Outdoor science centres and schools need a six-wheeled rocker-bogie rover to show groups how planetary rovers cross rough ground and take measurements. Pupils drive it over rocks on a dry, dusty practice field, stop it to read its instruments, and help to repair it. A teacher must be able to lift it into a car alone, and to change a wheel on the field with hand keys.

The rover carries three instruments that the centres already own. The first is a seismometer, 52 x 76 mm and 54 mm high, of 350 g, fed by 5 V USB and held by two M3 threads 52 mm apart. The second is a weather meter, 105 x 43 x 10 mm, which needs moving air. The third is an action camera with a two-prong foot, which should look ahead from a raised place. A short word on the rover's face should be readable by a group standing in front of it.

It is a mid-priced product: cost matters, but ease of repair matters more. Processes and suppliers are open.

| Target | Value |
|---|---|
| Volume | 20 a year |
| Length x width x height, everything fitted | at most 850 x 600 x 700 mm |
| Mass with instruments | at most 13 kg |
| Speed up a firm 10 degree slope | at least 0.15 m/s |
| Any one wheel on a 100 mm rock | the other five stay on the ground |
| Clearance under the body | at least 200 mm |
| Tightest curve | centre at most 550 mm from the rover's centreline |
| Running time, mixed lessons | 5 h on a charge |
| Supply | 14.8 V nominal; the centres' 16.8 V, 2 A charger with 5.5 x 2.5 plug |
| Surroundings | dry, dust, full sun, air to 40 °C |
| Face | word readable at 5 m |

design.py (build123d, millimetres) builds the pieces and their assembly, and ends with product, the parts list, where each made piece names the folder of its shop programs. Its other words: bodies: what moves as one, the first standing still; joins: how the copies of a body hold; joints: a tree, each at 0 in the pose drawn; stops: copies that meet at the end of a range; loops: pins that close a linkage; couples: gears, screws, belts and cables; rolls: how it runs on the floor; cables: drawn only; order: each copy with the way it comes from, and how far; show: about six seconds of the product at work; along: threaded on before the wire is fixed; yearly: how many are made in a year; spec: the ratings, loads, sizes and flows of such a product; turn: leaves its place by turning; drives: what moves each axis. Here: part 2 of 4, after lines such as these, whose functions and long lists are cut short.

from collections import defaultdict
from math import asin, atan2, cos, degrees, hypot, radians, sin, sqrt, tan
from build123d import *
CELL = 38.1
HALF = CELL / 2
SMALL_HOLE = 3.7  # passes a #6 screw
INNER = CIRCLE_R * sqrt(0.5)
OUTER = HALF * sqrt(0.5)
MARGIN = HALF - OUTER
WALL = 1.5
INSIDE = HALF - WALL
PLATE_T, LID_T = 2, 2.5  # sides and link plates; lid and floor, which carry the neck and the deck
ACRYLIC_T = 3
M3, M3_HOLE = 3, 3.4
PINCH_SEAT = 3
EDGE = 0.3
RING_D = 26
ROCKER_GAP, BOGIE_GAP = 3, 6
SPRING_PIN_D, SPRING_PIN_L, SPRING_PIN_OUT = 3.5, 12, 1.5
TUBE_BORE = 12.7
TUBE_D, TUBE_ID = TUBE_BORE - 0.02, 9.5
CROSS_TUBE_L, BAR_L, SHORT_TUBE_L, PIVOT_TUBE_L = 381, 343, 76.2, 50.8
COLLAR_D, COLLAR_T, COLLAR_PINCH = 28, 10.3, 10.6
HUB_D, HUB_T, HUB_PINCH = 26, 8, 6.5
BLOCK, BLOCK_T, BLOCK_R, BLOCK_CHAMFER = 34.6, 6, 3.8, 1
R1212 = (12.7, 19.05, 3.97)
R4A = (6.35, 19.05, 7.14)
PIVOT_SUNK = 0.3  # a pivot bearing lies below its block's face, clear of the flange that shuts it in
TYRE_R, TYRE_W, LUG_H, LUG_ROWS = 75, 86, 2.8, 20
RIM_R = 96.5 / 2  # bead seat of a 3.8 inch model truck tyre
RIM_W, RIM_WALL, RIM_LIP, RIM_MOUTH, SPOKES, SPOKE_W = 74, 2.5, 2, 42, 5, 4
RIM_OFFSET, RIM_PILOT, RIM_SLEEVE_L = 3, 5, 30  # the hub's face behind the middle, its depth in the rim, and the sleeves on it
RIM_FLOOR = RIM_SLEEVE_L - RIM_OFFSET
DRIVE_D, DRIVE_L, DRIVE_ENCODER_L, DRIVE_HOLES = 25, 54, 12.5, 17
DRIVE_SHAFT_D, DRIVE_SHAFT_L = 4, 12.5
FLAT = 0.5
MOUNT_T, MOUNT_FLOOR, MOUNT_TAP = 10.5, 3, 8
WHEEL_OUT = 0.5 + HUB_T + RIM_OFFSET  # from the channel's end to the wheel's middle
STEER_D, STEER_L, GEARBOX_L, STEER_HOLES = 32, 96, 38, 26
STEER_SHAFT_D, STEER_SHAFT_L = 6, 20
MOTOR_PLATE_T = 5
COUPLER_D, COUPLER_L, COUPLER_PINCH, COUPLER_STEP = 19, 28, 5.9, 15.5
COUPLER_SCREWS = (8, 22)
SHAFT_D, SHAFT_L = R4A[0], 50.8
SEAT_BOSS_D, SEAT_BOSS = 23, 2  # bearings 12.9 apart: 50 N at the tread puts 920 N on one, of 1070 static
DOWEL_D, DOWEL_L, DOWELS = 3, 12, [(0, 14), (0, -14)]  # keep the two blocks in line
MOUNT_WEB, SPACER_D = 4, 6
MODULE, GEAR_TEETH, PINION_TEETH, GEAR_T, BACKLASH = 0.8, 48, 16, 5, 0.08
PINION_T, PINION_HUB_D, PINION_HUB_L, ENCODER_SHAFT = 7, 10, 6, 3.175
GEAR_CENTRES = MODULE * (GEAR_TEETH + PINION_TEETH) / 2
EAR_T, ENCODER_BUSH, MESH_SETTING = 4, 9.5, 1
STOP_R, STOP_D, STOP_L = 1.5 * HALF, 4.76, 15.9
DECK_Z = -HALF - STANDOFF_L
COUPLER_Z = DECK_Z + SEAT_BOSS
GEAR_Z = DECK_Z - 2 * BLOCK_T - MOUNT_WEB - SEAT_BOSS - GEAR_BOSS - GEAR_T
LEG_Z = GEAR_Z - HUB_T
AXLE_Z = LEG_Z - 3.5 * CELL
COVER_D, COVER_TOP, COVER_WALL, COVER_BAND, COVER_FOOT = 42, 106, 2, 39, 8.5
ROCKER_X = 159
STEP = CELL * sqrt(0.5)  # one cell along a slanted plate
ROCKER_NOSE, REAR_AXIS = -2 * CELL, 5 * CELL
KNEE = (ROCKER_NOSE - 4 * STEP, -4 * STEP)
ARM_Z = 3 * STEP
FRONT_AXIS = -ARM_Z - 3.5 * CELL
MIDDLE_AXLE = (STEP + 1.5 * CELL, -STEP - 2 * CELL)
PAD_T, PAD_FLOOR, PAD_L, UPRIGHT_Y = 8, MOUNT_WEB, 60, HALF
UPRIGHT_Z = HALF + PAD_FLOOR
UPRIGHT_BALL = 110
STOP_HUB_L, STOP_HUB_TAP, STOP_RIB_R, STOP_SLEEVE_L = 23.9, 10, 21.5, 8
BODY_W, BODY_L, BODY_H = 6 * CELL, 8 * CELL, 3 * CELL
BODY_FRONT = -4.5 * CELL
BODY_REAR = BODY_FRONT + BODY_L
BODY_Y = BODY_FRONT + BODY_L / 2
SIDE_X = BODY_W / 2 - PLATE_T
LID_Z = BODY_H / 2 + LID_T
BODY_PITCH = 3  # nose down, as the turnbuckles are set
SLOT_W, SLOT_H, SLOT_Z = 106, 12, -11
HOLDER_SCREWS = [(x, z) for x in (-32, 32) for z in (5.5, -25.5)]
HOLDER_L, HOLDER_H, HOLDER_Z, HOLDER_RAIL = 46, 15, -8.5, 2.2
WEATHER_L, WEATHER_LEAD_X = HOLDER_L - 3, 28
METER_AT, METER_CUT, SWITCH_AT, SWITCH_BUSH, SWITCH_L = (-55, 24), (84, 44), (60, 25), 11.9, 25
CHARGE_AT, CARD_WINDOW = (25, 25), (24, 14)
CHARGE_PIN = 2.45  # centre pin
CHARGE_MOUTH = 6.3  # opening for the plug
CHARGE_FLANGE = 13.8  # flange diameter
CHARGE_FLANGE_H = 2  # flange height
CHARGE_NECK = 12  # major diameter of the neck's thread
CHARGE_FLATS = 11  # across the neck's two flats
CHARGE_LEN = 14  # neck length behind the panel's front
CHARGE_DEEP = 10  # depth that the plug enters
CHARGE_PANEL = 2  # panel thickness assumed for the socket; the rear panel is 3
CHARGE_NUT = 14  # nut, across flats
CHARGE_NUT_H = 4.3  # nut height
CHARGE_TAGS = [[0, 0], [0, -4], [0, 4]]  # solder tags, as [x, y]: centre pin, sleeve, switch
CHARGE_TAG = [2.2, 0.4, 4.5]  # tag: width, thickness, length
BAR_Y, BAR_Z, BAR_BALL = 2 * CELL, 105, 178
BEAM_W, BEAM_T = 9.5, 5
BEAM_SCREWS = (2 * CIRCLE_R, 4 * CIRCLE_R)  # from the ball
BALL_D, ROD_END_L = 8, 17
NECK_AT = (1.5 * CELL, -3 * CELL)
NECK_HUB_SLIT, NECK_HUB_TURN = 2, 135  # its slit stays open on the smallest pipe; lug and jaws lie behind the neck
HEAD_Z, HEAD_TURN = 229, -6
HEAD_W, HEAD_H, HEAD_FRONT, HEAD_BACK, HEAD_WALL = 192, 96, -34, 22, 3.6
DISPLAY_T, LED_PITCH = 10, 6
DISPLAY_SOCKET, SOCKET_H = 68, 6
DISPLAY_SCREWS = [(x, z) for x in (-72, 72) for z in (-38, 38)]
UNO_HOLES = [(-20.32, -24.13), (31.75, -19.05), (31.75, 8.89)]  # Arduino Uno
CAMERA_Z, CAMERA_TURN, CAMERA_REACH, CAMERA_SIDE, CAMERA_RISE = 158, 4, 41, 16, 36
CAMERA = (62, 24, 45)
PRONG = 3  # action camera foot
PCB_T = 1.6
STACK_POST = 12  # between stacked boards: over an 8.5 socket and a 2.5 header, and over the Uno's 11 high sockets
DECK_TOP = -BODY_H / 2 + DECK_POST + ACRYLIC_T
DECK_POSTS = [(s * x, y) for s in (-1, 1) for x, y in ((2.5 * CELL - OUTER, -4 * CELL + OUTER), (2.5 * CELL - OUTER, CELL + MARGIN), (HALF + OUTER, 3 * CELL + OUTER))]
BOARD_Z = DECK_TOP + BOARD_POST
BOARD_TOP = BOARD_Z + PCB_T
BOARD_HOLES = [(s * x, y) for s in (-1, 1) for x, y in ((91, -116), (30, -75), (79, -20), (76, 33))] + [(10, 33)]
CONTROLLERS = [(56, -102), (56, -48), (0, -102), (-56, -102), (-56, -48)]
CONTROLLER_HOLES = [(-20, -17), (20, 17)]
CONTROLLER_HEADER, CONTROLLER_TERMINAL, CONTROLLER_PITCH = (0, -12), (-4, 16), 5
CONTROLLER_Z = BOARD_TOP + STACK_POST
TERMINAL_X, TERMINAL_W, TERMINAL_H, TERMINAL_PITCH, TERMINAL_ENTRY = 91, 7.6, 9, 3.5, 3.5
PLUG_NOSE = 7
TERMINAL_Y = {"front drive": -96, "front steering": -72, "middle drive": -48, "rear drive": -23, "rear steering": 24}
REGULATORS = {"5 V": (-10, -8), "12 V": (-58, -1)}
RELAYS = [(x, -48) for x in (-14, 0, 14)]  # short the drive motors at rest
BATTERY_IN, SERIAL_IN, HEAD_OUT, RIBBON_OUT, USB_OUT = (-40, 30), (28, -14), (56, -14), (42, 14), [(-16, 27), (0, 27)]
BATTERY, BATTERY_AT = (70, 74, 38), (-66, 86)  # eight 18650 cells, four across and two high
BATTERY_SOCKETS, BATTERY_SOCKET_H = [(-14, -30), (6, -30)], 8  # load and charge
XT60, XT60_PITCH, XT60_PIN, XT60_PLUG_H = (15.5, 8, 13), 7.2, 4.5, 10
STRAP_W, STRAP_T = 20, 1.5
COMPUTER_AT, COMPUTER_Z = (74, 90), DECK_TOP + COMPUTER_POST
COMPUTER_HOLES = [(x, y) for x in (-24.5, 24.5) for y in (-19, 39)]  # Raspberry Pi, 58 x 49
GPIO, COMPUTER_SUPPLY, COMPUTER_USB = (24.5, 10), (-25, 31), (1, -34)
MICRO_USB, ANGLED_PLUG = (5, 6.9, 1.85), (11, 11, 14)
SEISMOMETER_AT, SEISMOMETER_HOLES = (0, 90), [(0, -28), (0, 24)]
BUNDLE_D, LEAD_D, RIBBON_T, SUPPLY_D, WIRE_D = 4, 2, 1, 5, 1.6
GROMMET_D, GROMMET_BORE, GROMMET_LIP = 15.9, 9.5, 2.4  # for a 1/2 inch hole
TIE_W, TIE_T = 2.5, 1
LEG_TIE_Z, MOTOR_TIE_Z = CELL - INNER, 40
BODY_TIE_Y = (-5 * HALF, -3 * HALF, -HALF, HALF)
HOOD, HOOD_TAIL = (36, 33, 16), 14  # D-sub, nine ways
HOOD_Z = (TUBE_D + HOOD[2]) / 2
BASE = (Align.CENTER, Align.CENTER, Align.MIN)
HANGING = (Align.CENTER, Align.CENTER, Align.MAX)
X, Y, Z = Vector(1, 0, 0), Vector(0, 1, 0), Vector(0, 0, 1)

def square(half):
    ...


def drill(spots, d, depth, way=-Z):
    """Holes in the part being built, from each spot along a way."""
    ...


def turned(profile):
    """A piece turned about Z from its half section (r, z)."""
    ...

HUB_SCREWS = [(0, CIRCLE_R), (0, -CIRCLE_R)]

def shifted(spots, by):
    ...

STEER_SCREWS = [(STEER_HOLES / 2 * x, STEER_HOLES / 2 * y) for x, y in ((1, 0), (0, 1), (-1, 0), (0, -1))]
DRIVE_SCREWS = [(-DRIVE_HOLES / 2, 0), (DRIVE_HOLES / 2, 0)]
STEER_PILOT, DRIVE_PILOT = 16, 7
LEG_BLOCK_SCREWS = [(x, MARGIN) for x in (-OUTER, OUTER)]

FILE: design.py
def make_bearing_outer(bearing):
    """With its two shields."""
    bore, outer, width = bearing
    r, race, lip = outer / 2, outer / 2 - 0.9, bore / 2 + 1.15
    return turned([(lip, 0.2), (race, 0.2), (race, 0), (r, 0), (r, width), (race, width), (race, width - 0.2), (lip, width - 0.2), (lip, width - 0.6), (race, width - 0.6), (race, 0.6), (lip, 0.6)])


def make_bearing_inner(bearing):
    """With the room of its balls."""
    bore, outer, width = bearing
    r, land, balls = bore / 2, bore / 2 + 1.1, outer / 2 - 0.93
    return turned([(r, 0), (land, 0), (land, 0.63), (balls, 0.63), (balls, width - 0.63), (land, width - 0.63), (land, width), (r, width)])


def make_drive_motor():
    """25 mm spur gearmotor; its face is z = 0."""
    r = DRIVE_D / 2
    with BuildPart() as piece:
        add(turned([(0, -DRIVE_L - DRIVE_ENCODER_L), (r - 1, -DRIVE_L - DRIVE_ENCODER_L), (r, 1 - DRIVE_L - DRIVE_ENCODER_L), (r, -DRIVE_L), (r - 0.3, -DRIVE_L), (r - 0.3, -23), (r, -23), (r, 0),
                    (DRIVE_PILOT / 2, 0), (DRIVE_PILOT / 2, 2.5), (DRIVE_SHAFT_D / 2 + 0.03, 2.5), (DRIVE_SHAFT_D / 2 + 0.03, -8.03), (0, -8.03)]))
        drill([(x, y, 0) for x, y in DRIVE_SCREWS], M3, 6)
    return piece.part


def motor_shaft(d, length, flat_from):
    r = d / 2 - 0.005
    with BuildPart() as piece:
        add(turned([(0, -8), (r, -8), (r, length - EDGE), (r - EDGE, length), (0, length)]))
        with Locations((FLAT - d, 0, flat_from)):
            Box(d, d, length, align=BASE, mode=Mode.SUBTRACT)
    return piece.part


def make_drive_shaft():
    return motor_shaft(DRIVE_SHAFT_D, DRIVE_SHAFT_L, 3)


def make_steering_motor():
    """32 mm planetary gearmotor; its face is z = 0."""
    r = STEER_D / 2
    with BuildPart() as piece:
        add(turned([(0, -STEER_L - 3), (5, -STEER_L - 3), (5, -STEER_L), (r - 1, -STEER_L), (r - 0.3, 0.7 - STEER_L), (r - 0.3, 15 - STEER_L), (r - 0.7, 15.4 - STEER_L), (r - 0.3, 15.8 - STEER_L),
                    (r - 0.3, -GEARBOX_L), (r, -GEARBOX_L), (r, -4.6), (r - 0.3, -4.3), (r, -4), (r, 0), (STEER_PILOT / 2, 0), (STEER_PILOT / 2, 2), (STEER_SHAFT_D / 2 + 0.03, 2),
                    (STEER_SHAFT_D / 2 + 0.03, -8.03), (0, -8.03)]))
        with Locations([(0, y, -STEER_L) for y in (-8, 8)]):
            Box(4, 0.6, 9, align=HANGING)
        drill([(x, y, 0) for x, y in STEER_SCREWS], M3, 6)
    return piece.part


def make_steering_motor_shaft():
    return motor_shaft(STEER_SHAFT_D, STEER_SHAFT_L, 5)


ENCODER_L = 13


def make_encoder():
    """3/8-32 bush below z = 0."""
    r = ENCODER_SHAFT / 2 + 0.03
    return turned([(r, -8), (ENCODER_BUSH / 2, -8), (ENCODER_BUSH / 2, 0), (6.1, 0), (6.1, ENCODER_L - 3), (4, ENCODER_L - 3), (4, ENCODER_L), (0, ENCODER_L), (0, 0.03), (r, 0.03)])


def make_encoder_shaft():
    r = ENCODER_SHAFT / 2 - 0.01
    return turned([(0, -21), (r, -21), (r, 0), (0, 0)])


# Tread blocks of half a row: angle, distance from the middle, drop of the top, lean outward, and outline (along the tread, outward)
LUGS = [(0, 6.5, 0.8, 2, [(-11, -5.7), (-3, -5.7), (5, -2), (11, 4.5), (7, 6), (-1, 0.5)]),
        (-1.5, 13.5, 0.8, 6, [(-6, -5.3), (0.5, -3), (6, 3), (2.5, 5), (-3, 0.5)]),
        (9.5, 19, 1.4, 9, [(-5, -3), (-1, -4.5), (5.5, 2), (2, 4.5)]),
        (2.3, 25.5, 2.4, 12, [(-5.5, -2.5), (-3, -4.5), (0.5, -3.5), (5.5, 2), (2, 4.5), (-2, 1.5)]),
        (12.3, 30, 3.4, 17, [(-4.5, -2.2), (-1, -3.7), (4.7, 1.3), (1.4, 3.7)]),
        (4.5, 38, 7, 36, [(-4.5, -4.2), (3, -4.2), (4.5, 4.2), (-2.5, 4.2)])]


def make_tyre():
    crown, half, bead, lip = TYRE_R - LUG_H, TYRE_W / 2, RIM_W / 2 - 2, RIM_R + RIM_LIP + 0.5
    edge, shoulder, widest = crown - 3, 28, 59
    blocks = []
    for s in (-1, 1):
        for angle, z, drop, lean, outline in LUGS:
            with BuildPart() as block:
                with BuildSketch(Plane.YZ) as face:
                    Polygon(*[(t, s * out) for t, out in outline[::s]], align=None)
                extrude(face.sketch, amount=2 * LUG_H, dir=-X)
            blocks += [Rot(0, 0, angle + 360 * (k + s / 4) / LUG_ROWS) * Pos(TYRE_R - drop, 0, s * z) * Rot(0, -s * lean, 0) * block.part for k in range(LUG_ROWS)]
    with BuildPart() as piece:
        with BuildSketch(Plane.XZ) as section:
            with BuildLine():
                Polyline((edge, -shoulder), (crown - 0.5, -13), (crown, 0), (crown - 0.5, 13), (edge, shoulder))
                for s in (-1, 1):
                    ThreePointArc((edge, s * shoulder), (edge - 3.5, s * (half - 5)), (widest, s * half))
                    ThreePointArc((widest, s * half), (54.5, s * (half - 1.3)), (lip, s * (bead + 2)))
                Polyline((lip, bead + 2), (lip, bead), (RIM_R, bead), (RIM_R, -bead), (lip, -bead), (lip, -bead - 2))
            make_face()
        revolve(section.sketch, Axis.Z)
        add(blocks, clean=False)
    return piece.part


def make_grommet(wall):
    bore, groove, lip, e = GROMMET_BORE / 2, TUBE_BORE / 2, GROMMET_D / 2, GROMMET_LIP
    return turned([(bore, -e), (groove, -e), (lip, -0.8), (lip, 0), (groove, 0), (groove, wall), (lip, wall), (lip, wall + 0.8), (groove, wall + e), (bore, wall + e)])


def make_neck_grommet():
    """Hangs by its flange in the neck hub, and lines the lid's hole."""
    bore, r, lip = GROMMET_BORE / 2, TUBE_BORE / 2, GROMMET_D / 2
    return turned([(bore, -TUBE_BORE), (r, -TUBE_BORE), (r, 0), (lip, 0), (lip, GROMMET_LIP), (bore, GROMMET_LIP)])


def cable_tie(inside):
    """Drawn tight round an outline in XY, with its head on +Y."""
    with BuildPart() as piece:
        with BuildSketch() as strap:
            add(offset(inside, TIE_T, mode=Mode.PRIVATE))
            with Locations((0, inside.bounding_box().max.Y + 1.6)):
                Rectangle(4.5, 3)
            add(inside, mode=Mode.SUBTRACT)
        extrude(strap.sketch, amount=TIE_W / 2, both=True)
    return piece.part


def make_wall_tie(span, wall):
    """Through two screw holes of a wall whose inner face is y = 0."""
    return cable_tie(Pos(0, (BUNDLE_D - wall) / 2) * Rectangle(span - sqrt(SMALL_HOLE ** 2 - TIE_W ** 2), BUNDLE_D + wall))


CAN_R = STEER_D / 2 - 0.3


def make_motor_tie():
    return cable_tie(Circle(CAN_R) + Pos(0, CAN_R) * RectangleRounded(BUNDLE_D + LEAD_D + 0.4, 2 * BUNDLE_D, 1.5))


def make_hood_tie():
    """Round the cross tube and the hood that lies on it."""
    _, width, height = HOOD
    return cable_tie(Circle(TUBE_D / 2) + Polygon((0, -TUBE_D / 2), (width / 2, TUBE_D / 2), (width / 2, HOOD_Z + height / 2), (-width / 2, HOOD_Z + height / 2), (-width / 2, TUBE_D / 2), align=None))


def make_d_sub():
    """In its hood; it mates at x = 0."""
    length, width, height = HOOD
    with BuildPart() as piece:
        with BuildSketch() as outline:
            Polygon((0, -width / 2), (length / 2, -width / 2), (length, -HOOD_TAIL / 2), (length, HOOD_TAIL / 2), (length / 2, width / 2), (0, width / 2), align=None)
        extrude(outline.sketch, amount=height / 2, both=True)
    return piece.part


def make_rod_end():
    """The ball's axis is Z, and the shank lies on +X."""
    with BuildPart() as piece:
        Cylinder(5.5, 4)
        add(Solid.make_cylinder(2.5, ROD_END_L - 4.5, Plane((4.5, 0, 0), z_dir=X)))
        Sphere(BALL_D / 2 + 0.03, mode=Mode.SUBTRACT)
        drill([(ROD_END_L, 0, 0)], M3, ROD_END_L - 7, -X)
    return piece.part


def make_rod_end_ball():
    # drawn as one with its two spacers
    with BuildPart() as piece:
        Sphere(BALL_D / 2)
        Cylinder(2.3, TUBE_D)
        Hole(1.8)
    return piece.part


def make_turnbuckle(length):
    with BuildPart() as piece:
        Cylinder(M3 / 2, length)
        with BuildSketch() as flats:
            RegularPolygon(2.5, 6, major_radius=False)
        extrude(flats.sketch, amount=3, both=True)
    return piece.part


LAMP, MASK_T = 2.8, 0.5
LAMPS = [((i - 15.5) * LED_PITCH, (j - 7.5) * LED_PITCH) for i in range(32) for j in range(16)]


def make_display():
    """The lamps' board in its frame; its back is z = 0."""
    with BuildPart() as piece:
        Box(HEAD_W, HEAD_H, DISPLAY_T - 2 * MASK_T, align=BASE)
        with Locations([(s * DISPLAY_SOCKET, 0, 0) for s in (-1, 1)]):
            Box(9, 22, SOCKET_H, align=HANGING)  # ribbon and supply
        drill([(x, y, 0) for x, y in DISPLAY_SCREWS], M3, 7, Z)
    return piece.part


def make_display_lamps():
    with BuildPart() as piece:
        Box(HEAD_W - 1, HEAD_H - 1, MASK_T, align=BASE)
    return piece.part


def make_display_mask():
    face = Face(Wire.make_rect(HEAD_W, HEAD_H), [Wire.make_rect(LAMP, LAMP, Plane((x, y, 0))) for x, y in LAMPS])
    with BuildPart() as piece:
        extrude(face, amount=MASK_T, dir=Z, clean=False)
    return piece.part


def make_camera():
    """About its middle, looking along -Y."""
    w, d, h = CAMERA
    with BuildPart() as piece:
        with BuildSketch(Plane.XZ) as face:
            RectangleRounded(w, h, 6)
        extrude(face.sketch, amount=d / 2, both=True)
        with BuildSketch(Plane.XZ.offset(d / 2)) as hood:
            with Locations((15.5, 7)):
                RectangleRounded(28, 28, 5)
        extrude(hood.sketch, amount=4)
        drill([(-24, -d / 2, 14)], 2, 1, Y)
    return piece.part


def make_camera_lens():
    with BuildPart() as piece:
        with BuildSketch() as glass:
            RectangleRounded(24, 24, 4)
        extrude(glass.sketch, amount=1.5)
        add(turned([(4, 1.5), (8.5, 1.5), (7.5, 0.7), (5, 0.7)]), mode=Mode.SUBTRACT)
    return piece.part


def make_camera_frame():
    w, d, h = CAMERA
    with BuildPart() as piece:
        with BuildSketch(Plane.XZ) as band:
            RectangleRounded(w + 5, h + 5, 8.5)
        extrude(band.sketch, amount=d / 2 + 1, both=True)
        chamfer(piece.edges().group_by(Axis.Y)[0] + piece.edges().group_by(Axis.Y)[-1], 1)
        with BuildSketch(Plane.XZ) as room:
            RectangleRounded(w, h, 6)
        extrude(room.sketch, amount=d, both=True, mode=Mode.SUBTRACT)
        with BuildSketch(Plane.YZ) as door:
            with Locations((0, -8)):
                RectangleRounded(14, 18, 3)
        extrude(door.sketch, amount=w, mode=Mode.SUBTRACT)
        with BuildSketch(Plane.XY.offset(h / 2 + 2)) as latch:
            with Locations((11, 0)):
                RectangleRounded(30, d, 3)
        extrude(latch.sketch, amount=4.5, taper=15)
        with BuildSketch(Plane.YZ) as prong:
            with Locations((0, -CAMERA_RISE)):
                Circle(7.5)
                Rectangle(15, CAMERA_RISE - h / 2 - 1, align=(Align.CENTER, Align.MIN))
                Circle(2.6, mode=Mode.SUBTRACT)
        for s in (-1, 1):
            extrude(prong.sketch.moved(Pos(s * PRONG, 0, 0)), amount=PRONG / 2, both=True)
    return piece.part


def make_thumbscrew():
    with BuildPart() as piece:
        add(turned([(0, -21), (2.5, -21), (2.5, 0), (5.5, 0), (5.5, 5), (3.5, 10), (3.5, 22), (5, 26), (5, 36), (0, 36)]))
        with BuildSketch(Plane.XY.offset(26)) as wings:
            with PolarLocations(5, 3):
                SlotOverall(10, 5)
        extrude(wings.sketch, amount=10)
    return piece.part


def boxes(*blocks, holes=(), hole=3.2):
    """A bought module from blocks (length, width, height, x, y, z of the underside)."""
    with BuildPart() as piece:
        for length, width, height, *spot in blocks:
            with Locations(tuple(spot)):
                Box(length, width, height, align=BASE)
        drill([(x, y, 0) for x, y in holes], hole, PCB_T, Z)
    return piece.part


def poles(ways, pitch=TERMINAL_PITCH):
    return [(k - (ways - 1) / 2) * pitch for k in range(ways)]


def make_motor_controller():
    """Signals by the header under it, drawn as one with the board's socket; battery and motors by six screw terminals, from +Y."""
    x, y = CONTROLLER_TERMINAL
    with BuildPart() as piece:
        add(boxes((48, 42, PCB_T, 0, 0, 0), (26, 16, 8, 0, 2, PCB_T), (6 * CONTROLLER_PITCH, TERMINAL_W, TERMINAL_H, x, y, PCB_T), (8, 8, 10, 19, 0, PCB_T),
                  (25.4, 5, STACK_POST, *CONTROLLER_HEADER, -STACK_POST), holes=CONTROLLER_HOLES))
        drill([(x + pole, y, PCB_T + TERMINAL_H) for pole in poles(6, CONTROLLER_PITCH)], 3.2, 2)
        drill([(x + pole, y + TERMINAL_W / 2, PCB_T + TERMINAL_ENTRY) for pole in poles(6, CONTROLLER_PITCH)], 2.6, 5, -Y)
    return piece.part


def make_regulator_5():
    return boxes((15.2, 5, 11, 0, 0, 0), (40.6, 20.3, PCB_T, 0, 0, 11), (15, 15, 6, 8, 0, 11 + PCB_T))


def make_regulator_12():
    return boxes((12.7, 2.5, 11, 0, 0, 0), (18, 18, PCB_T, 0, -7, 11), (8, 8, 4, 0, -9, 11 + PCB_T))


def make_relay():
    return boxes((7.5, 15, 9.5, 0, 0, 0))


def make_terminal(ways):
    """The wires go in from +X."""
    with BuildPart() as piece:
        Box(TERMINAL_W, ways * TERMINAL_PITCH, TERMINAL_H, align=BASE)
        drill([(0, y, TERMINAL_H) for y in poles(ways)], 2.6, 2)
        drill([(TERMINAL_W / 2, y, TERMINAL_ENTRY) for y in poles(ways)], 2.2, 5, -X)
    return piece.part


def plug_nose(ways):
    """Two bevelled corners key it."""
    half = ways * TERMINAL_PITCH / 2 - 0.2
    return Polygon((-2.8, -half), (1.3, -half), (2.8, 1.5 - half), (2.8, half - 1.5), (1.3, half), (-2.8, half), align=None, mode=Mode.PRIVATE)


def make_terminal_socket(ways):
    nose = plug_nose(ways)
    with BuildPart() as piece:
        Box(TERMINAL_W, ways * TERMINAL_PITCH + 1.4, TERMINAL_H, align=BASE)
        extrude(nose.moved(Pos(0, 0, TERMINAL_H)), amount=PLUG_NOSE, dir=-Z, mode=Mode.SUBTRACT)
    return piece.part


def make_terminal_plug(ways):
    nose = plug_nose(ways)
    with BuildPart() as piece:
        add(make_terminal(ways))
        extrude(nose, amount=PLUG_NOSE, dir=-Z)
    return piece.part


def make_power_socket():
    return boxes((*XT60, 0, 0, 0))


def make_power_plug():
    return boxes((*XT60[:2], XT60_PLUG_H, 0, 0, 0))


SUPPLY_MOUTH = Vector(COMPUTER_SUPPLY[0] - 3, COMPUTER_SUPPLY[1], PCB_T + 1.5)


def make_computer():
    """With its memory card, which stands 2.5 beyond the +Y end."""
    with BuildPart() as piece:
        add(boxes((56, 85, PCB_T, 0, 0, 0), (5, 51, 8.5, *GPIO, PCB_T), (14, 14, 1.5, 0, 12, PCB_T), (13, 17, 15.5, 19, -34, PCB_T), (13, 17, 15.5, *COMPUTER_USB, PCB_T),
                  (16, 19, 13.5, -18, -33, PCB_T), (6, 8, 3, *COMPUTER_SUPPLY, PCB_T), (11, 15, 1.3, 0, 37.5, -1.3), holes=COMPUTER_HOLES, hole=2.75))
        with Locations(SUPPLY_MOUTH):
            Box(*MICRO_USB, align=(Align.MIN, Align.CENTER, Align.CENTER), mode=Mode.SUBTRACT)
    return piece.part


def make_computer_plug():
    """Its nose points to +X, and its lead leaves upward."""
    with BuildPart() as piece:
        Box(*MICRO_USB, align=(Align.MIN, Align.CENTER, Align.CENTER))
        with Locations((0, 0, -ANGLED_PLUG[2] / 4)):
            Box(*ANGLED_PLUG, align=(Align.MAX, Align.CENTER, Align.MIN))
    return piece.part


UNO_HEADERS = [(25.4, -4.06, 24.13), (20.32, 20.32, 24.13), (20.32, 2.54, -24.13), (15.24, 22.86, -24.13)]


def make_microcontroller():
    # its sockets and the shield's pins are drawn as one
    return boxes((68.6, 53.4, PCB_T, 0, 0, 0), (35, 9, 6, 10, -10, PCB_T), (16, 12, 11, -32.6, 11.4, PCB_T), (14, 9, 11, -29.2, -17, PCB_T),
                 *[(length - 1, 2.5, STACK_POST, x, y, PCB_T) for length, x, y in UNO_HEADERS], holes=UNO_HOLES)


def make_battery():
    with BuildPart() as piece:
        Box(*BATTERY, align=BASE)
        fillet(piece.edges().filter_by(Axis.Y), 9)
        with Locations([(x, y, BATTERY[2]) for x, y in BATTERY_SOCKETS]):
            Box(*XT60[:2], BATTERY_SOCKET_H, align=BASE)  # keyed sockets
    return piece.part


def make_battery_strap():
    w, _, h = BATTERY
    with BuildPart() as piece:
        with BuildSketch(Plane.XZ) as loop:
            for grow, mode in ((STRAP_T, Mode.ADD), (0, Mode.SUBTRACT)):
                with BuildSketch(mode=Mode.PRIVATE) as turn:
                    with Locations((0, (h - ACRYLIC_T) / 2)):
                        Rectangle(w + 2 * grow, h + ACRYLIC_T + 2 * grow)
                    fillet(turn.vertices().group_by(Axis.Y)[-1], 9 + grow)
                add(turn.sketch, mode=mode)
        extrude(loop.sketch, amount=STRAP_W / 2, both=True)
    return piece.part


def make_seismometer():
    with BuildPart() as piece:
        Box(52, 76, 28, align=BASE)
        fillet(piece.edges().filter_by(Axis.Z), 4)
        with Locations((0, 14, 28)):
            Cylinder(13, 26, align=BASE)  # geophone
        drill([(x, y, 0) for x, y in SEISMOMETER_HOLES], M3, 7, Z)
    return piece.part


def make_weather_meter():
    with BuildPart() as piece:
        Box(SLOT_W - 0.6, HOLDER_H - 2 * HOLDER_RAIL - 0.6, WEATHER_L, align=HANGING)
        fillet(piece.edges().filter_by(Axis.X), 2)
        with Locations((0, 0, -WEATHER_L / 2)):
            with GridLocations(10, 0, 3, 1):
                Box(3, HOLDER_H, 20, mode=Mode.SUBTRACT)  # its sensors stand in these slits
    return piece.part


def make_power_meter():
    w, h = METER_CUT
    return boxes((w + 6, h + 6, 2, 0, 0, 0), (w - 0.6, h - 0.6, 22, 0, 0, -22), *[(1, 10, 4, s * w / 2, 0, -ACRYLIC_T - 4) for s in (-1, 1)])


def make_main_switch():
    """Its 15/32 inch bush goes through the panel, whose outer face is z = 0."""
    r = SWITCH_BUSH / 2
    with BuildPart() as piece:
        add(boxes((16, 29, 17, 0, 0, -17 - ACRYLIC_T), (0.8, 20, SWITCH_L - 17, 0, 0, -SWITCH_L - ACRYLIC_T)))
        add(turned([(0, -ACRYLIC_T), (r, -ACRYLIC_T), (r, 8.9), (2.2, 8.9), (3, 24), (2, 26), (0, 26.4)]))
    return piece.part


def make_charge_body():
    with BuildPart() as body:
        Cylinder(CHARGE_NECK / 2, CHARGE_LEN, align=(Align.CENTER, Align.CENTER, Align.MAX))
        Box(CHARGE_NECK, CHARGE_FLATS, 2 * CHARGE_LEN, mode=Mode.INTERSECT)  # two flats keep it from turning
        Cylinder(CHARGE_FLANGE / 2, CHARGE_FLANGE_H, align=(Align.CENTER, Align.CENTER, Align.MIN))
        chamfer(body.edges().group_by(Axis.Z)[-1], 0.5)
        with Locations((0, 0, CHARGE_FLANGE_H)):
            Cylinder(CHARGE_MOUTH / 2, CHARGE_DEEP, align=(Align.CENTER, Align.CENTER, Align.MAX), mode=Mode.SUBTRACT)
    return body.part


def make_charge_metal():
    wide, thick, long = CHARGE_TAG
    with BuildPart() as metal:
        with Locations((0, 0, CHARGE_FLANGE_H - CHARGE_DEEP)):
            Cylinder(CHARGE_PIN / 2, CHARGE_DEEP - 1, align=(Align.CENTER, Align.CENTER, Align.MIN))
        fillet(metal.edges().group_by(Axis.Z)[-1], 0.3 * CHARGE_PIN)
        for x, y in CHARGE_TAGS:
            with Locations((x, y, -CHARGE_LEN - long / 2)):
                Box(wide, thick, long)
            with Locations(Location((x, y, -CHARGE_LEN - 0.65 * long), (90, 0, 0))):
                Cylinder(0.28 * wide, 2, mode=Mode.SUBTRACT)  # wire eye
    return metal.part


def make_charge_nut():
    with BuildPart() as nut:
        with BuildSketch(Plane.XY.offset(-CHARGE_PANEL)):
            RegularPolygon(CHARGE_NUT / 2, 6, major_radius=False, rotation=30)
            Circle(CHARGE_NECK / 2 + 0.02, mode=Mode.SUBTRACT)
        extrude(amount=-CHARGE_NUT_H)
    return nut.part


# Flags on the left rear cover: place, lean outward, and length over the cover's top
FLAGS = [(7, -23, -2.5, 150), (14, -20, 2, 234), (20, -17, 6, 188)]
STICK_D, STICK_GRIP, FLAG_DROP = 3, 45, 94


def flag_place(x, y, lean, rise):
    return Pos(x, y, COVER_TOP) * Rot(0, lean, 0) * Pos(0, 0, rise)


def make_dust_sleeve():
    """Stretched over a rear cover; it pinches the flags' sticks."""
    grip = COVER_D / 2 - 0.1
    rows = [(27, 26), (30.5, 31), (32.5, 46), (31.5, 54), (34, 60), (31.5, 66), (30, 80), (30, 99)]
    with BuildPart() as piece:
        with BuildSketch(Plane.XZ) as section:
            with BuildLine():
                Spline(*rows)
                Polyline(rows[-1], (0, rows[-1][1]), (0, rows[0][1]), rows[0])
            make_face()
        revolve(section.sketch, Axis.Z)
        add(turned([(0, 0), (COVER_D / 2 + 1, 0), (COVER_D / 2 + 1, COVER_BAND), (grip, COVER_BAND + 1), (grip, COVER_TOP), (0, COVER_TOP)]), mode=Mode.SUBTRACT)
        with BuildSketch(Plane.XZ.rotated((0, 0, 35))) as toe:
            with Locations((36, 55)):
                SlotOverall(30, 14, rotation=55)
        extrude(toe.sketch, amount=6, both=True)
        with Locations((0, 21, 0)):
            Box(19.2, 10.2, COVER_TOP, align=BASE, mode=Mode.SUBTRACT)
        for x, y, lean, _ in FLAGS:
            with Locations(flag_place(x, y, lean, 0)):
                Cylinder(STICK_D / 2 - 0.05, STICK_GRIP, align=HANGING, mode=Mode.SUBTRACT)
    return piece.part


def make_flag_stick(rise):
    return turned([(0, 0), (STICK_D / 2, 0), (STICK_D / 2, -rise - STICK_GRIP), (0, -rise - STICK_GRIP)])


def make_flag():
    """Hangs in folds from its sleeve."""
    with BuildPart() as piece:
        with BuildSketch() as folds:
            with BuildLine():
                Spline((0, 0), (6, 3), (11, -2), (17, 4), (25, 1))
            trace(line_width=0.8)
        extrude(folds.sketch, amount=-FLAG_DROP)
        with BuildSketch(Plane.XZ) as hang:
            Polygon((0, 0), (4, 0), (15, -18), (23, -42), (14, -58), (5, -FLAG_DROP), (0, -FLAG_DROP), align=None)
        extrude(hang.sketch, amount=10, both=True, mode=Mode.INTERSECT)
        Cylinder(STICK_D / 2 + 1, FLAG_DROP, align=HANGING)
        drill([(0, 0, 0)], STICK_D, FLAG_DROP)
    return piece.part



BOGIE_TILT = -degrees(atan2(MIDDLE_AXLE[1] - ARM_Z - AXLE_Z, MIDDLE_AXLE[0] - FRONT_AXIS))
KNEE_HEIGHT = TYRE_R - (Rot(BOGIE_TILT, 0, 0) * Pos(0, *MIDDLE_AXLE)).position.Z
ROCKER_SPAN = (REAR_AXIS - KNEE[0], AXLE_Z - KNEE[1])
ROCKER_TILT = degrees(asin((TYRE_R - KNEE_HEIGHT) / hypot(*ROCKER_SPAN)) - atan2(ROCKER_SPAN[1], ROCKER_SPAN[0]))
PIVOT_HEIGHT = KNEE_HEIGHT - (Rot(ROCKER_TILT, 0, 0) * Pos(0, *KNEE)).position.Z
SPACER_MEETS = degrees(asin((HALF + RING_D / 2) / CELL))  # between the two plates, when a bogie spacer meets the rocker plate
BOGIE_RANGE = [round(s * (90 - SPACER_MEETS) + ROCKER_TILT - BOGIE_TILT, 1) for s in (-1, 1)]

BODY = Pos(0, 0, PIVOT_HEIGHT) * Rot(BODY_PITCH, 0, 0)
NECK_HUB = Pos(*NECK_AT, LID_Z) * Rot(0, 0, NECK_HUB_TURN)  # on the body
HEAD = BODY * Pos(*NECK_AT, HEAD_Z) * Rot(0, 0, HEAD_TURN)
SIDES = {"left": 1, "right": -1}
ROCKER = {side: Pos(s * ROCKER_X, 0, PIVOT_HEIGHT) * Rot(ROCKER_TILT, 0, 0) for side, s in SIDES.items()}
BOGIE = {side: ROCKER[side] * Pos(0, *KNEE) * Rot(BOGIE_TILT - ROCKER_TILT, 0, 0) for side in SIDES}
OUTBOARD = {"left": Rot(0, 0, 0), "right": Rot(0, 0, 180)}
CORNER = {f"{end} {side}": frame[side] * Pos(0, y, z) * OUTBOARD[side] for side in SIDES for end, frame, y, z in (("front", BOGIE, FRONT_AXIS, ARM_Z), ("rear", ROCKER, REAR_AXIS, 0))}
FOOT = {name: frame * Pos(-2 * CELL, 0, AXLE_Z) for name, frame in CORNER.items()} | {f"middle {side}": BOGIE[side] * Pos(0, *MIDDLE_AXLE) * OUTBOARD[side] for side in SIDES}
TOWARD_LINK = {"front left": 1, "rear left": -1, "front right": -1, "rear right": 1}
CARRIER = {f"{end} {side}": f"{side} {link}" for side in SIDES for end, link in (("front", "bogie"), ("middle", "bogie"), ("rear", "rocker"))}


def at(spot, z=Z, x=None):
    return Location(Plane(Vector(spot), x_dir=x, z_dir=z))


def point(frame, spot=(0, 0, 0)):
    return [round(v, 4) for v in (frame * Pos(Vector(spot))).position]


def heading(frame, way):
    return [round(v, 6) for v in (frame * Pos(Vector(way).normalized())).position - frame.position]


AXLE_END = at((1.5 * CELL, 0, 0), X, Y)  # on a foot: Z outboard, Y up


# ---------------------------------------------------------------- places and order of assembly

PLACES, BODIES, JOINS, ORDER, NAMED = defaultdict(list), defaultdict(list, frame=[]), [], [], {}

class Bench:
    """A sub-assembly: its frame, the body that it moves with, and its steps."""

    def __init__(self, name, frame, body, steps=None):
        self.name, self.frame, self.body, self.steps = name, frame, body, [] if steps is None else steps

    def step(self, copies, way=None, travel=40, **words):
        self.steps.append({"put": copies, **({"from": heading(self.frame, way), "travel": travel} if way else {}), **words})
        return copies

    def copy(self, piece, place, body=None):
        PLACES[piece].append(self.frame * place)
        BODIES[body or self.body].append(name := f"{piece}-{len(PLACES[piece])}")
        return name

    def put(self, piece, *places, way=None, body=None, **words):
        return self.step([self.copy(piece, place, body) for place in places], way, **words)

    def screw(self, piece, *places, body=None):
        """Pieces that go in along their own axis: a step for each direction."""
        ways = defaultdict(list)
        for place in places:
            ways[tuple(heading(place, Z))].append(place)
        length = int(piece[-2:]) if piece[-1].isdigit() else 15
        return [name for way, same in ways.items() for name in self.put(piece, *same, way=way, body=body, travel=length + 3)]

    def unit(self, fixed, moving, place, body, way=None):
        return self.step([self.copy(fixed, place), self.copy(moving, place, body)], way)

    def aside(self, name, place=Pos(), body=None):
        return Bench(name, self.frame * place, body or self.body)

    def take(self, other, way=None, travel=80):
        ORDER.append({"group": other.name, "steps": other.steps})
        self.step(["@" + other.name], way, travel)


def pinch_screw(place, x, z):
    return place * at((x, PINCH_SEAT, z), Y)


def set_screw(place, shaft, z):
    return place * at((FLAT - shaft / 2 - 6, 0, z), -X)


def collar(bench, place, way, held, body=None):
    name, = bench.put("Collar", place, way=way, body=body, travel=90)
    bench.screw("Cap screw 10", pinch_screw(place, COLLAR_PINCH, COLLAR_T / 2), body=body)
    JOINS.append([name, held, "clamp"])


def connect(bench, middle, across, faces, other):
    """Connector plates over a seam: screwed to the channel that is there, then to the one that other() brings."""
    spots = lambda s: [at(Vector(middle) + f * HALF + across * s * MARGIN + f.cross(across) * k * OUTER, f) for f in faces for k in (-1, 1)]
    bench.put("Connector", *[at(Vector(middle) + f * INSIDE, -f, across) for f in faces], way=across)
    bench.screw("Button screw 6", *spots(-1))
    brought = other()
    bench.screw("Button screw 6", *spots(1))
    return brought


def tie(bench, piece, host, *places):
    JOINS.extend([name, host, "tie"] for name in bench.put(piece, *places, in_place="tied"))  # drawn tight only when the cables are in


def block_with_bearing(bench, name, block, bearing, seat, place, shaft_body, way, boss=0, sunk=0):
    part = bench.aside(name, place)
    housing, = part.put(block, Pos())
    outer, _ = part.unit(f"{bearing} outer ring", f"{bearing} inner ring", Pos(0, 0, BLOCK_T + boss - sunk - seat[2]), shaft_body, Z)
    JOINS.append([outer, housing, "press"])
    bench.take(part, way)
    return housing


def pivot_blocks(bench, name, place, shaft_body, stop_side=0):
    """Two blocks inside a channel, at one of its large holes, with their bearings toward the flanges. On stop_side, the screws carry stop sleeves."""
    for s in (-1, 1):
        block_with_bearing(bench, f"{name} block {'ab'[s > 0]}", "Pivot block", "Pivot bearing", R1212, place * at((0, s * (INSIDE - BLOCK_T), 0), s * Y, X), shaft_body, heading(place, Z), sunk=PIVOT_SUNK)
        spots = [place * at((x, s * HALF, z), s * Y) for x, z in square(OUTER)]
        if s == stop_side:
            NAMED[f"{name} stop sleeves"] = bench.screw("Stop sleeve", *spots)
            bench.screw("Cap screw 16", *[spot * Pos(0, 0, STOP_SLEEVE_L) for spot in spots])
        else:
            bench.screw("Button screw 6", *spots)


def pin_spacers(bench, place, spacer, gap):
    """Through each flange, two spring pins hold a screw plate to a spacer; their ends locate the link plate. Gives the spacer on +X."""
    for s in sorted((-1, 1), key=lambda s: s * heading(place, Y)[0]):
        outer = place * at((0, s * HALF, 0), s * Y, X)
        plate, = bench.put("Screw plate", place * at((0, s * INSIDE, 0), -s * Y, X), way=heading(place, Z))
        washer, = bench.screw(spacer, outer)
        for pin in bench.screw("Spring pin", *[outer * Pos(x, y, gap + SPRING_PIN_OUT - SPRING_PIN_L) for x, y in HUB_SCREWS]):
            JOINS.extend([[pin, plate, "press"], [pin, washer, "press"]])
    return washer


def bolt_link_plates(bench, piece, first, along, gap, screw_name, patterns):
    """A plate on each side, through the spacers into the screw plates. patterns: (place on a channel, screws)."""
    for s in (-1, 1):
        outward = lambda place: 1 if Vector(heading(place, Y)).X * s > 0 else -1
        plate, = bench.put(piece, at((s * (HALF + gap), *first), s * X, Vector(0, *along)), way=s * X)
        bench.screw(screw_name, *[place * at((x, outward(place) * (HALF + gap + PLATE_T), z), outward(place) * Y) for place, count in patterns for x, z in square(INNER) if count == 4 or x * z > 0])
    return plate


def build_leg(name):
    corner = name in CORNER
    leg, wheel = Bench(f"{name} leg", FOOT[name], f"{name} leg" if corner else CARRIER[name]), f"{name} wheel"
    leg.put("Channel 76", Pos())
    drive = leg.aside(f"{name} drive", AXLE_END)
    NAMED[wheel] = drive.unit("Drive motor", "Drive motor shaft", Pos(0, 0, -MOUNT_FLOOR), wheel)
    drive.put("Face mount", at((0, 0, 0), -Z, X), way=Z)
    drive.screw("Motor screw 6", *[Pos(x, y, 0) for x, y in DRIVE_SCREWS])
    leg.take(drive, X)
    leg.screw("Button screw 6", *[AXLE_END * at((x * HALF, y * OUTER, -MARGIN), x * X) for x, y in square(1)])
    hub = AXLE_END * Pos(0, 0, WHEEL_OUT - RIM_OFFSET - HUB_T)
    JOINS.append([*leg.put("Wheel hub", hub, way=X, body=wheel), NAMED[wheel][1], "clamp"])
    leg.screw("Set screw 6", set_screw(hub, DRIVE_SHAFT_D, HUB_T / 2), body=wheel)
    leg.screw("Cap screw 10", pinch_screw(hub, HUB_PINCH, HUB_T / 2), body=wheel)
    post, = connect(leg, (0, 0, HALF), Z, (Y, -Y), lambda: leg.put("Channel 76" if corner else "Channel 38", at((0, 0, CELL), X, Z), way=Z))
    tie(leg, "Leg tie", post, at((-INSIDE, 0, LEG_TIE_Z), Z, -Y))
    if corner:
        top = leg.aside(f"{name} leg top", Pos(2 * CELL, 0, -AXLE_Z))
        top.put("Channel 114", at((-2 * CELL, 0, LEG_Z - HALF), -Z, X))
        top.screw("Channel grommet", *[Pos(k * HALF - 2 * CELL, 0, LEG_Z - WALL) for k in range(1 + name.startswith("front"))])
        hub = Pos(0, 0, LEG_Z)
        clamp, = top.put("Steering hub", hub, way=Z)
        NAMED[f"{name} shaft"], = top.put("Steering shaft", Pos(0, 0, COUPLER_Z + COUPLER_STEP - 1 - SHAFT_L), way=Z)
        JOINS.append([clamp, NAMED[f"{name} shaft"], "clamp"])
        top.screw("Set screw 6", set_screw(hub, SHAFT_D, HUB_T / 2))
        top.screw("Cap screw 10", pinch_screw(hub, HUB_PINCH, HUB_T / 2))
        NAMED[f"{name} gear"], = top.put("Gear", Pos(0, 0, GEAR_Z), way=Z, travel=SHAFT_L)
        top.put("Hub plate", Pos(0, 0, LEG_Z - WALL - PLATE_T), way=-Z)
        top.screw("Button screw 16", *[at((x, y, LEG_Z - WALL - PLATE_T), -Z) for x, y in HUB_SCREWS])
        NAMED[f"{name} pin"], = top.put("Stop pin", Pos(-STOP_R, 0, LEG_Z), way=Z)
        top.screw("Button screw 10", at((-STOP_R, 0, LEG_Z - WALL), -Z))
        connect(leg, (0, 0, 2.5 * CELL), Z, (Y, -Y), lambda: leg.take(top, Z))
    rim = leg.aside(wheel, AXLE_END * Pos(0, 0, WHEEL_OUT), wheel)
    seat, = rim.put("Rim", Pos())
    JOINS.extend([sleeve, seat, "press"] for sleeve in rim.put("Rim sleeve", *[Pos(x, y, -RIM_OFFSET) for x, y in HUB_SCREWS], way=Z))
    NAMED[f"{name} tyre"], = rim.put("Tyre", Rot(0, 180 * name.endswith("left"), 0), way=Z)
    JOINS.append([NAMED[f"{name} tyre"], seat, "glue"])
    leg.take(rim, X)
    leg.screw("Wheel screw 38", *[AXLE_END * Pos(x, y, WHEEL_OUT + RIM_FLOOR) for x, y in HUB_SCREWS], body=wheel)
    return leg


COUPLER = Pos(0, 0, COUPLER_Z)
MOTOR_FACE = MOTOR_PLATE_T - INSIDE


def tighten_coupler(bench, place, name, upper):
    z = COUPLER_SCREWS[upper]
    bench.screw("Set screw 6", set_screw(place, STEER_SHAFT_D if upper else SHAFT_D, z), body=f"{name} leg")
    bench.put("Cap screw 10", pinch_screw(place, COUPLER_PINCH, z), way=heading(place, Y), body=f"{name} leg", travel=30)
    JOINS.append([NAMED[f"{name} coupler"], NAMED[f"{name} steering"][1] if upper else NAMED[f"{name} shaft"], "clamp"])


def corner_hand(name):
    """In a corner's frame: the side of the steering bundle's loop, and the way to the link."""
    return -1 if name == "front right" else 1, TOWARD_LINK[name]


def build_steering(name):
    unit, leg = Bench(f"{name} steering", CORNER[name], CARRIER[name]), f"{name} leg"
    NAMED[f"{name} channel"], = unit.put("Channel 76", at((0, 0, 0), Z, TOWARD_LINK[name] * Y))
    u, a = corner_hand(name)
    unit.screw("Channel grommet", at((0, a * CELL, -INSIDE), -Z), at((u * INSIDE, a * HALF, 0), u * X))
    motor = unit.aside(f"{name} steering motor")
    NAMED[f"{name} steering"] = motor.unit("Steering motor", "Steering motor shaft", at((0, 0, MOTOR_FACE), -Z, X), leg)
    motor.put("Motor plate", Pos(0, 0, -INSIDE), way=-Z)
    motor.screw("Motor screw 10", *[at((x, y, -INSIDE), -Z) for x, y in STEER_SCREWS])
    unit.take(motor, Z)
    tie(unit, "Motor tie", NAMED[f"{name} steering"][0], Pos(0, 0, MOTOR_TIE_Z) * Rot(0, 0, 90 + 90 * a))
    unit.put("Standoff 32", *[Pos(x, y, DECK_Z) for x, y in square(OUTER)], way=-Z)
    unit.screw("Cap screw 13", *[Pos(x, y, MOTOR_FACE) for x, y in square(OUTER)])  # drawn tight only when the coupler has centred the motor on the shaft
    NAMED[f"{name} coupler"], = unit.put("Coupler", COUPLER, way=-Z, body=leg)
    tighten_coupler(unit, COUPLER, name, True)
    lower = unit.aside(f"{name} encoder mount", Pos(0, 0, DECK_Z))
    NAMED[f"{name} mount"], = lower.put("Encoder mount", Pos())
    for spacer in lower.put("Mount spacer", *[Pos(x, y, -BLOCK_T - MOUNT_WEB) for x, y in square(OUTER)], way=Z):
        JOINS.append([spacer, NAMED[f"{name} mount"], "press"])
    lower.unit("Encoder", "Encoder shaft", Pos(GEAR_CENTRES, 0, 0), f"{name} encoder", Z)
    lower.screw("Encoder nut", at((GEAR_CENTRES, 0, -EAR_T), -Z, Y))
    pinion = Pos(GEAR_CENTRES, 0, GEAR_Z - 1 - DECK_Z) * Rot(0, 0, 180 / PINION_TEETH)
    NAMED[f"{name} pinion"], = lower.put("Pinion", pinion, way=-Z, body=f"{name} encoder")
    lower.screw("Set screw 3", pinion * at((ENCODER_SHAFT / 2 + 3, 0, PINION_T + PINION_HUB_L / 2), X), body=f"{name} encoder")  # locked with the encoder at 2.5 V and the leg straight
    upper = block_with_bearing(lower, f"{name} upper block", "Steering block", "Steering bearing", R4A, Pos(0, 0, -BLOCK_T), leg, Z, SEAT_BOSS)
    dowels = lower.put("Dowel", *[Pos(x, y, -BLOCK_T - (MOUNT_WEB + DOWEL_L) / 2) for x, y in DOWELS], way=-Z)
    under = block_with_bearing(lower, f"{name} lower block", "Steering block", "Steering bearing", R4A, at((0, 0, -BLOCK_T - MOUNT_WEB), -Z, X), leg, -Z, SEAT_BOSS)
    JOINS.extend([dowel, block, "press"] for dowel in dowels for block in (upper, under))
    unit.take(lower, -Z)
    unit.screw("Button screw 22", *[at((x, y, DECK_Z - 2 * BLOCK_T - MOUNT_WEB), -Z) for x, y in square(OUTER)])
    return unit


def add_corner(link, name, seam, across):
    connect(link, seam, across, (X, -X), lambda: link.take(build_steering(name), across))
    link.take(build_leg(name), -Z)
    tighten_coupler(link, link.frame.inverse() * CORNER[name] * COUPLER, name, False)


def beam(place, s):
    """One of a pair on a tube. place: the ball, with Z along its screw and X toward the tube."""
    return place * at((0, 0, s * TUBE_D / 2), s * Z, X)


def bolt_beams(bench, place, holes, body=None):
    bench.screw("Button screw 29", *[place * Pos(x, 0, TUBE_D / 2 + BEAM_T) for x in holes], body=body)
    bench.screw("Lock nut", *[place * at((x, 0, -TUBE_D / 2 - BEAM_T), -Z, X) for x in holes], body=body)


UPRIGHT_EYE = at((0, UPRIGHT_Y, UPRIGHT_BALL), -X, -Z)
BAR_EYE = {side: at((s * BAR_BALL, BAR_Y, BAR_Z), Z, -s * X) for side, s in SIDES.items()}
LINK_ENDS = {side: (Vector(point(ROCKER[side] * UPRIGHT_EYE)), Vector(point(BODY * BAR_EYE[side]))) for side in SIDES}
TURNBUCKLE_L = round((LINK_ENDS["left"][1] - LINK_ENDS["left"][0]).length - 2 * ROD_END_L + 16)


def build_rocker(side):
    rocker = Bench(f"{side} rocker", ROCKER[side], f"{side} rocker")
    along = lambda y: at((0, y, 0), -Z, Y)
    rocker.put("Rocker channel", along(ROCKER_NOSE))
    rocker.screw("Channel grommet", *[at((-SIDES[side] * INSIDE, y, 0), -SIDES[side] * X) for y in (-CELL, CELL)])
    pivot_blocks(rocker, f"{side} rocker", along(0), "frame", -SIDES[side])
    upright = rocker.aside(f"{side} upright")
    hub = Pos(0, UPRIGHT_Y, UPRIGHT_Z) * Rot(0, 0, 45)
    JOINS.append([*upright.put("Tube hub", hub), *upright.put("Upright", Pos(0, UPRIGHT_Y, UPRIGHT_Z), way=Z), "clamp"])
    upright.screw("Cap screw 10", pinch_screw(hub, COLLAR_PINCH, HUB_T / 2))
    for s in (-1, 1):
        upright.put("Beam", beam(UPRIGHT_EYE, s), way=-s * X)
    bolt_beams(upright, UPRIGHT_EYE, BEAM_SCREWS)
    pad, = rocker.put("Upright pad", Pos(0, UPRIGHT_Y, HALF), way=Z)
    JOINS.extend([sleeve, pad, "press"] for sleeve in rocker.put("Mount spacer", *[hub * Pos(x, y, -PAD_FLOOR) for x, y in HUB_SCREWS], way=Z))
    rocker.take(upright, Z)
    rocker.screw("Button screw 13", *[hub * at((x, y, -PAD_FLOOR - WALL), -Z) for x, y in HUB_SCREWS])
    pin_spacers(rocker, along(ROCKER_NOSE), "Rocker spacer", ROCKER_GAP)
    down = lambda k: at((0, ROCKER_NOSE - k * STEP, -k * STEP), Y - Z, -Y - Z)
    brace = rocker.aside(f"{side} rocker brace")
    brace.put("Channel 76", down(1))
    for k in (1, 2):
        pin_spacers(brace, down(k), "Rocker spacer", ROCKER_GAP)
    rocker.take(brace, -Y - Z)
    NAMED[f"{side} rocker plate"] = bolt_link_plates(rocker, "Rocker plate", (ROCKER_NOSE, 0), (-1, -1), ROCKER_GAP, "Button screw 11", [(along(ROCKER_NOSE), 4), (down(1), 2), (down(2), 2)])
    add_corner(rocker, f"rear {side}", (0, REAR_AXIS - 1.5 * CELL, 0), Y)
    return rocker


def add_middle_leg(bogie, side):
    """A connector holds its web to the bogie's inner flange, and a leg block its open side to the outer one."""
    s, seam = SIDES[side], Vector(0, MIDDLE_AXLE[0], -STEP - HALF)
    block = at(seam + s * INSIDE * X, -s * X, -s * Y)
    bogie.put("Leg block", block, way=-Z)
    bogie.screw("Button screw 10", *[block * at((x, y, -WALL), -Z) for x, y in LEG_BLOCK_SCREWS])
    connect(bogie, seam, -Z, (-s * X,), lambda: bogie.take(build_leg(f"middle {side}"), -Z))
    bogie.screw("Button screw 6", *[block * at((e * HALF, -MARGIN, INSIDE - OUTER), e * X) for e in (-1, 1)])


def build_side(side):
    bogie, rocker = Bench(f"{side} suspension", BOGIE[side], f"{side} bogie"), f"{side} rocker"
    down = lambda k: at((0, k * STEP, -k * STEP), Y + Z, Y - Z)
    arm, tail = at((0, -ARM_Z, ARM_Z), Z, -Y), at((0, STEP, -STEP), -Z, Y)
    brace, = bogie.put("Channel 76", down(-1))
    pivot_blocks(bogie, f"{side} bogie", down(0), rocker)
    JOINS.extend([washer, brace, "glue"] for washer in bogie.screw("Bogie washer", *[at((s * HALF, 0, 0), s * X) for s in (-1, 1)]))
    spacers = {"brace": pin_spacers(bogie, down(-1), "Bogie spacer", BOGIE_GAP)}
    for name, piece, place, way in (("arm", "Channel 95", arm, -Y), ("tail", "Middle channel", tail, Y)):
        part = bogie.aside(f"{side} bogie {name}")
        part.put(piece, place)
        part.screw("Channel grommet", *[place * at((k * HALF, 0, -INSIDE), -Z) for k in (1, 3) if name == "tail"])
        spacers[name] = pin_spacers(part, place, "Bogie spacer", BOGIE_GAP)
        bogie.take(part, way)
    NAMED[f"{side} bogie spacers"] = spacers["brace"], spacers["tail"]
    bolt_link_plates(bogie, "Link plate", (-ARM_Z, ARM_Z), (1, -1), BOGIE_GAP, "Button screw 14", [(arm, 4), (down(-1), 4), (tail, 4)])
    add_middle_leg(bogie, side)
    add_corner(bogie, f"front {side}", (0, FRONT_AXIS + 1.5 * CELL, ARM_Z), -Y)
    bogie.take(build_rocker(side), Y + Z)
    keyed = BOGIE[side].inverse() * ROCKER[side] * at((-SHORT_TUBE_L / 2, *KNEE), X, -Y - Z)
    pin, = bogie.put("Bogie tube", keyed, way=-SIDES[side] * X, body=rocker, travel=SHORT_TUBE_L)
    for s in (-1, 1):
        collar(bogie, at((s * (HALF + BOGIE_GAP + PLATE_T + 0.3), 0, 0), s * X, s * Y), s * X, pin, rocker)
    return bogie


def corner_block(spot, face_a, face_b):
    return at(spot, -face_a, face_b.cross(face_a))


def screws_a(blocks, thickness):
    return [place * at((x, MARGIN - PLATE_T, -thickness), -Z) for place in blocks for x in (-OUTER, OUTER)]


def screws_b(blocks, thickness):
    return [place * at((x, -thickness, MARGIN), -Y) for place in blocks for x in (-MARGIN, MARGIN)]


ENDS = {-1: BODY_FRONT, 1: BODY_REAR}
EDGE_BLOCKS = {(s, u): [corner_block((s * SIDE_X, y, u * BODY_H / 2), u * Z, s * X) for y in (-2 * CELL, CELL)] for s, u in square(1)}
LID_BLOCKS = {u: [corner_block((0, y, u * BODY_H / 2), e * Y, u * Z) for e, y in ENDS.items()] for u in (-1, 1)}
SIDE_BLOCKS = {s: [corner_block((s * SIDE_X, y, 0), e * Y, s * X) for e, y in ENDS.items()] for s in (-1, 1)}


def inserts(bench, host, *places):
    JOINS.extend([name, host, "press"] for name in bench.screw("Insert", *places))  # melted in with an iron


def posts(bench, post, screw_name, spots, z, thickness):
    """Standoffs on a plate, screwed from below."""
    bench.put(post, *[Pos(x, y, z) for x, y in spots], way=Z)
    bench.screw(screw_name, *[at((x, y, z - thickness), -Z) for x, y in spots])


def leg_terminals(kind, z):
    return [OUTBOARD[side] * Pos(TERMINAL_X, s * y, z) for side, s in SIDES.items() for name, y in TERMINAL_Y.items() if kind in name]


def build_deck(body):
    board = body.aside("control board")
    pcb, = board.put("Control board", Pos(0, 0, BOARD_Z))
    parts = []
    for kind in ("drive", "steering"):
        NAMED[f"{kind} terminals"] = board.put(f"{kind.capitalize()} terminal", *leg_terminals(kind, BOARD_TOP), way=Z)
        parts += NAMED[f"{kind} terminals"]
    parts += board.put("Controller terminal", *[Pos(x, y, BOARD_TOP) * Rot(0, 0, 90) for x, y in shifted(CONTROLLERS, CONTROLLER_TERMINAL)], way=Z)
    parts += board.step([board.copy("Power terminal", Pos(*BATTERY_IN, BOARD_TOP)), board.copy("Power plug", Pos(*BATTERY_IN, BOARD_TOP + XT60[2]))], Z)[:1]
    for volts, spot in REGULATORS.items():
        parts += board.put(f"Regulator {volts}", Pos(*spot, BOARD_TOP), way=Z)
    parts += board.put("Relay", *[Pos(*spot, BOARD_TOP) for spot in RELAYS], way=Z)
    JOINS.extend([name, pcb, "solder"] for name in parts)  # a regulator plugs into a soldered socket, drawn as one with it
    spots = [p for spot in CONTROLLERS for p in shifted(CONTROLLER_HOLES, spot)]
    posts(board, "Controller standoff", "Board screw 6", spots, BOARD_TOP, PCB_T)
    board.put("Motor controller", *[Pos(*spot, CONTROLLER_Z) for spot in CONTROLLERS], way=Z)
    board.screw("Board screw 6", *[Pos(x, y, CONTROLLER_Z + PCB_T) for x, y in spots])
    deck = body.aside("deck")
    plate, = deck.put("Deck", Pos(0, 0, DECK_TOP - ACRYLIC_T))
    posts(deck, "Board standoff", "Board screw 8", BOARD_HOLES, DECK_TOP, ACRYLIC_T)
    deck.take(board, Z)
    deck.screw("Board screw 6", *[Pos(x, y, BOARD_TOP) for x, y in BOARD_HOLES])
    spots = shifted(COMPUTER_HOLES, COMPUTER_AT)
    posts(deck, "Computer standoff", "Computer screw", spots, DECK_TOP, ACRYLIC_T)
    NAMED["computer"], = deck.put("Computer", Pos(*COMPUTER_AT, COMPUTER_Z), way=Z)
    deck.screw("Computer screw", *[Pos(x, y, COMPUTER_Z + PCB_T) for x, y in spots])
    deck.put("Seismometer", Pos(*SEISMOMETER_AT, DECK_TOP), way=Z)
    deck.screw("Board screw 8", *[at((x, y, DECK_TOP - ACRYLIC_T), -Z) for x, y in shifted(SEISMOMETER_HOLES, SEISMOMETER_AT)])
    battery, = deck.put("Battery", Pos(*BATTERY_AT, DECK_TOP), way=Z)
    strap, = deck.put("Battery strap", Pos(*BATTERY_AT, DECK_TOP), in_place="wound")
    JOINS.extend([[strap, battery, "tie"], [strap, plate, "tie"]])
    return deck


def stop_hub(s):
    return at((s * (BODY_W + STOP_HUB_L) / 2 - STOP_HUB_L / 2, 0, 0), X, Z)


def build_body(rover):
    rover.put("Floor", Pos(0, BODY_Y, -LID_Z))
    rover.put("Corner block", *EDGE_BLOCKS[-1, -1], *EDGE_BLOCKS[1, -1], *LID_BLOCKS[-1], way=Z)
    rover.screw("Button screw 6", *screws_a(EDGE_BLOCKS[-1, -1] + EDGE_BLOCKS[1, -1], LID_T), *screws_b(LID_BLOCKS[-1], LID_T))
    posts(rover, "Standoff 13", "Button screw 6", DECK_POSTS, -BODY_H / 2, LID_T)
    rover.take(build_deck(rover), Z)
    rover.screw("Button screw 10", *[Pos(x, y, DECK_TOP) for x, y in DECK_POSTS])
    plug, = rover.put("Computer plug", Pos(*COMPUTER_AT, COMPUTER_Z) * Pos(SUPPLY_MOUTH), path=[[-MICRO_USB[0] - 1, 0, 0], [0, 0, 50]])
    JOINS.append([plug, NAMED["computer"], "press"])
    for name, s in SIDES.items():
        side = rover.aside(f"{name} side")
        plate, = side.put("Side plate", at((s * SIDE_X, BODY_Y, 0), s * X, Y))
        side.screw("Body grommet", *[at((s * SIDE_X, y, 0), s * X) for y in (-CELL, CELL)])
        side.put("Corner block", *EDGE_BLOCKS[s, 1], *SIDE_BLOCKS[s], way=-s * X)
        side.screw("Button screw 6", *screws_b(EDGE_BLOCKS[s, 1] + SIDE_BLOCKS[s], PLATE_T))
        NAMED[f"{name} stop hub"], = side.put("Stop hub", stop_hub(s), way=s * X)
        side.screw("Button screw 10", *[at((s * SIDE_X, y, 0), -s * X) for _, y in HUB_SCREWS])
        rover.take(side, s * X)
        rover.screw("Button screw 6", *screws_b(EDGE_BLOCKS[s, -1], PLATE_T))
        tie(rover, "Body tie", plate, *[at((s * SIDE_X, y, MARGIN), Z, s * Y) for y in BODY_TIE_Y])
    front = rover.aside("front", at((0, BODY_FRONT, 0), -Y, X))
    holder, = front.put("Meter holder", Pos())
    inserts(front, holder, *[Pos(x, z, 0) for x, z in HOLDER_SCREWS])
    front.put("Weather meter", Pos(0, HOLDER_Z, -0.3), way=Z)
    front.put("Front panel", Pos(), way=Z)
    front.screw("Head screw 8", *[Pos(x, z, ACRYLIC_T) for x, z in HOLDER_SCREWS])
    rear = rover.aside("rear", at((0, BODY_REAR + ACRYLIC_T, 0), -Y, X))
    JOINS.append([*rear.put("Rear panel", Pos()), *rear.put("Power meter", at((*METER_AT, 0), -Z, X), way=-Z), "snap"])
    rear.put("Main switch", at((*SWITCH_AT, 0), -Z, X), way=Z)
    rear.screw("Switch nut", at((*SWITCH_AT, 0), -Z, X))
    socket = at((*CHARGE_AT, 0), -Z, X)
    rear.step([rear.copy("Charge socket", socket), rear.copy("Charge contacts", socket)], -Z)
    rear.put("Charge nut", socket * Pos(0, 0, CHARGE_PANEL - ACRYLIC_T), way=Z)
    for k, (part, way) in enumerate(((front, -Y), (rear, Y))):
        rover.take(part, way)
        rover.screw("Button screw 10", *screws_a([LID_BLOCKS[-1][k], SIDE_BLOCKS[-1][k], SIDE_BLOCKS[1][k]], ACRYLIC_T))
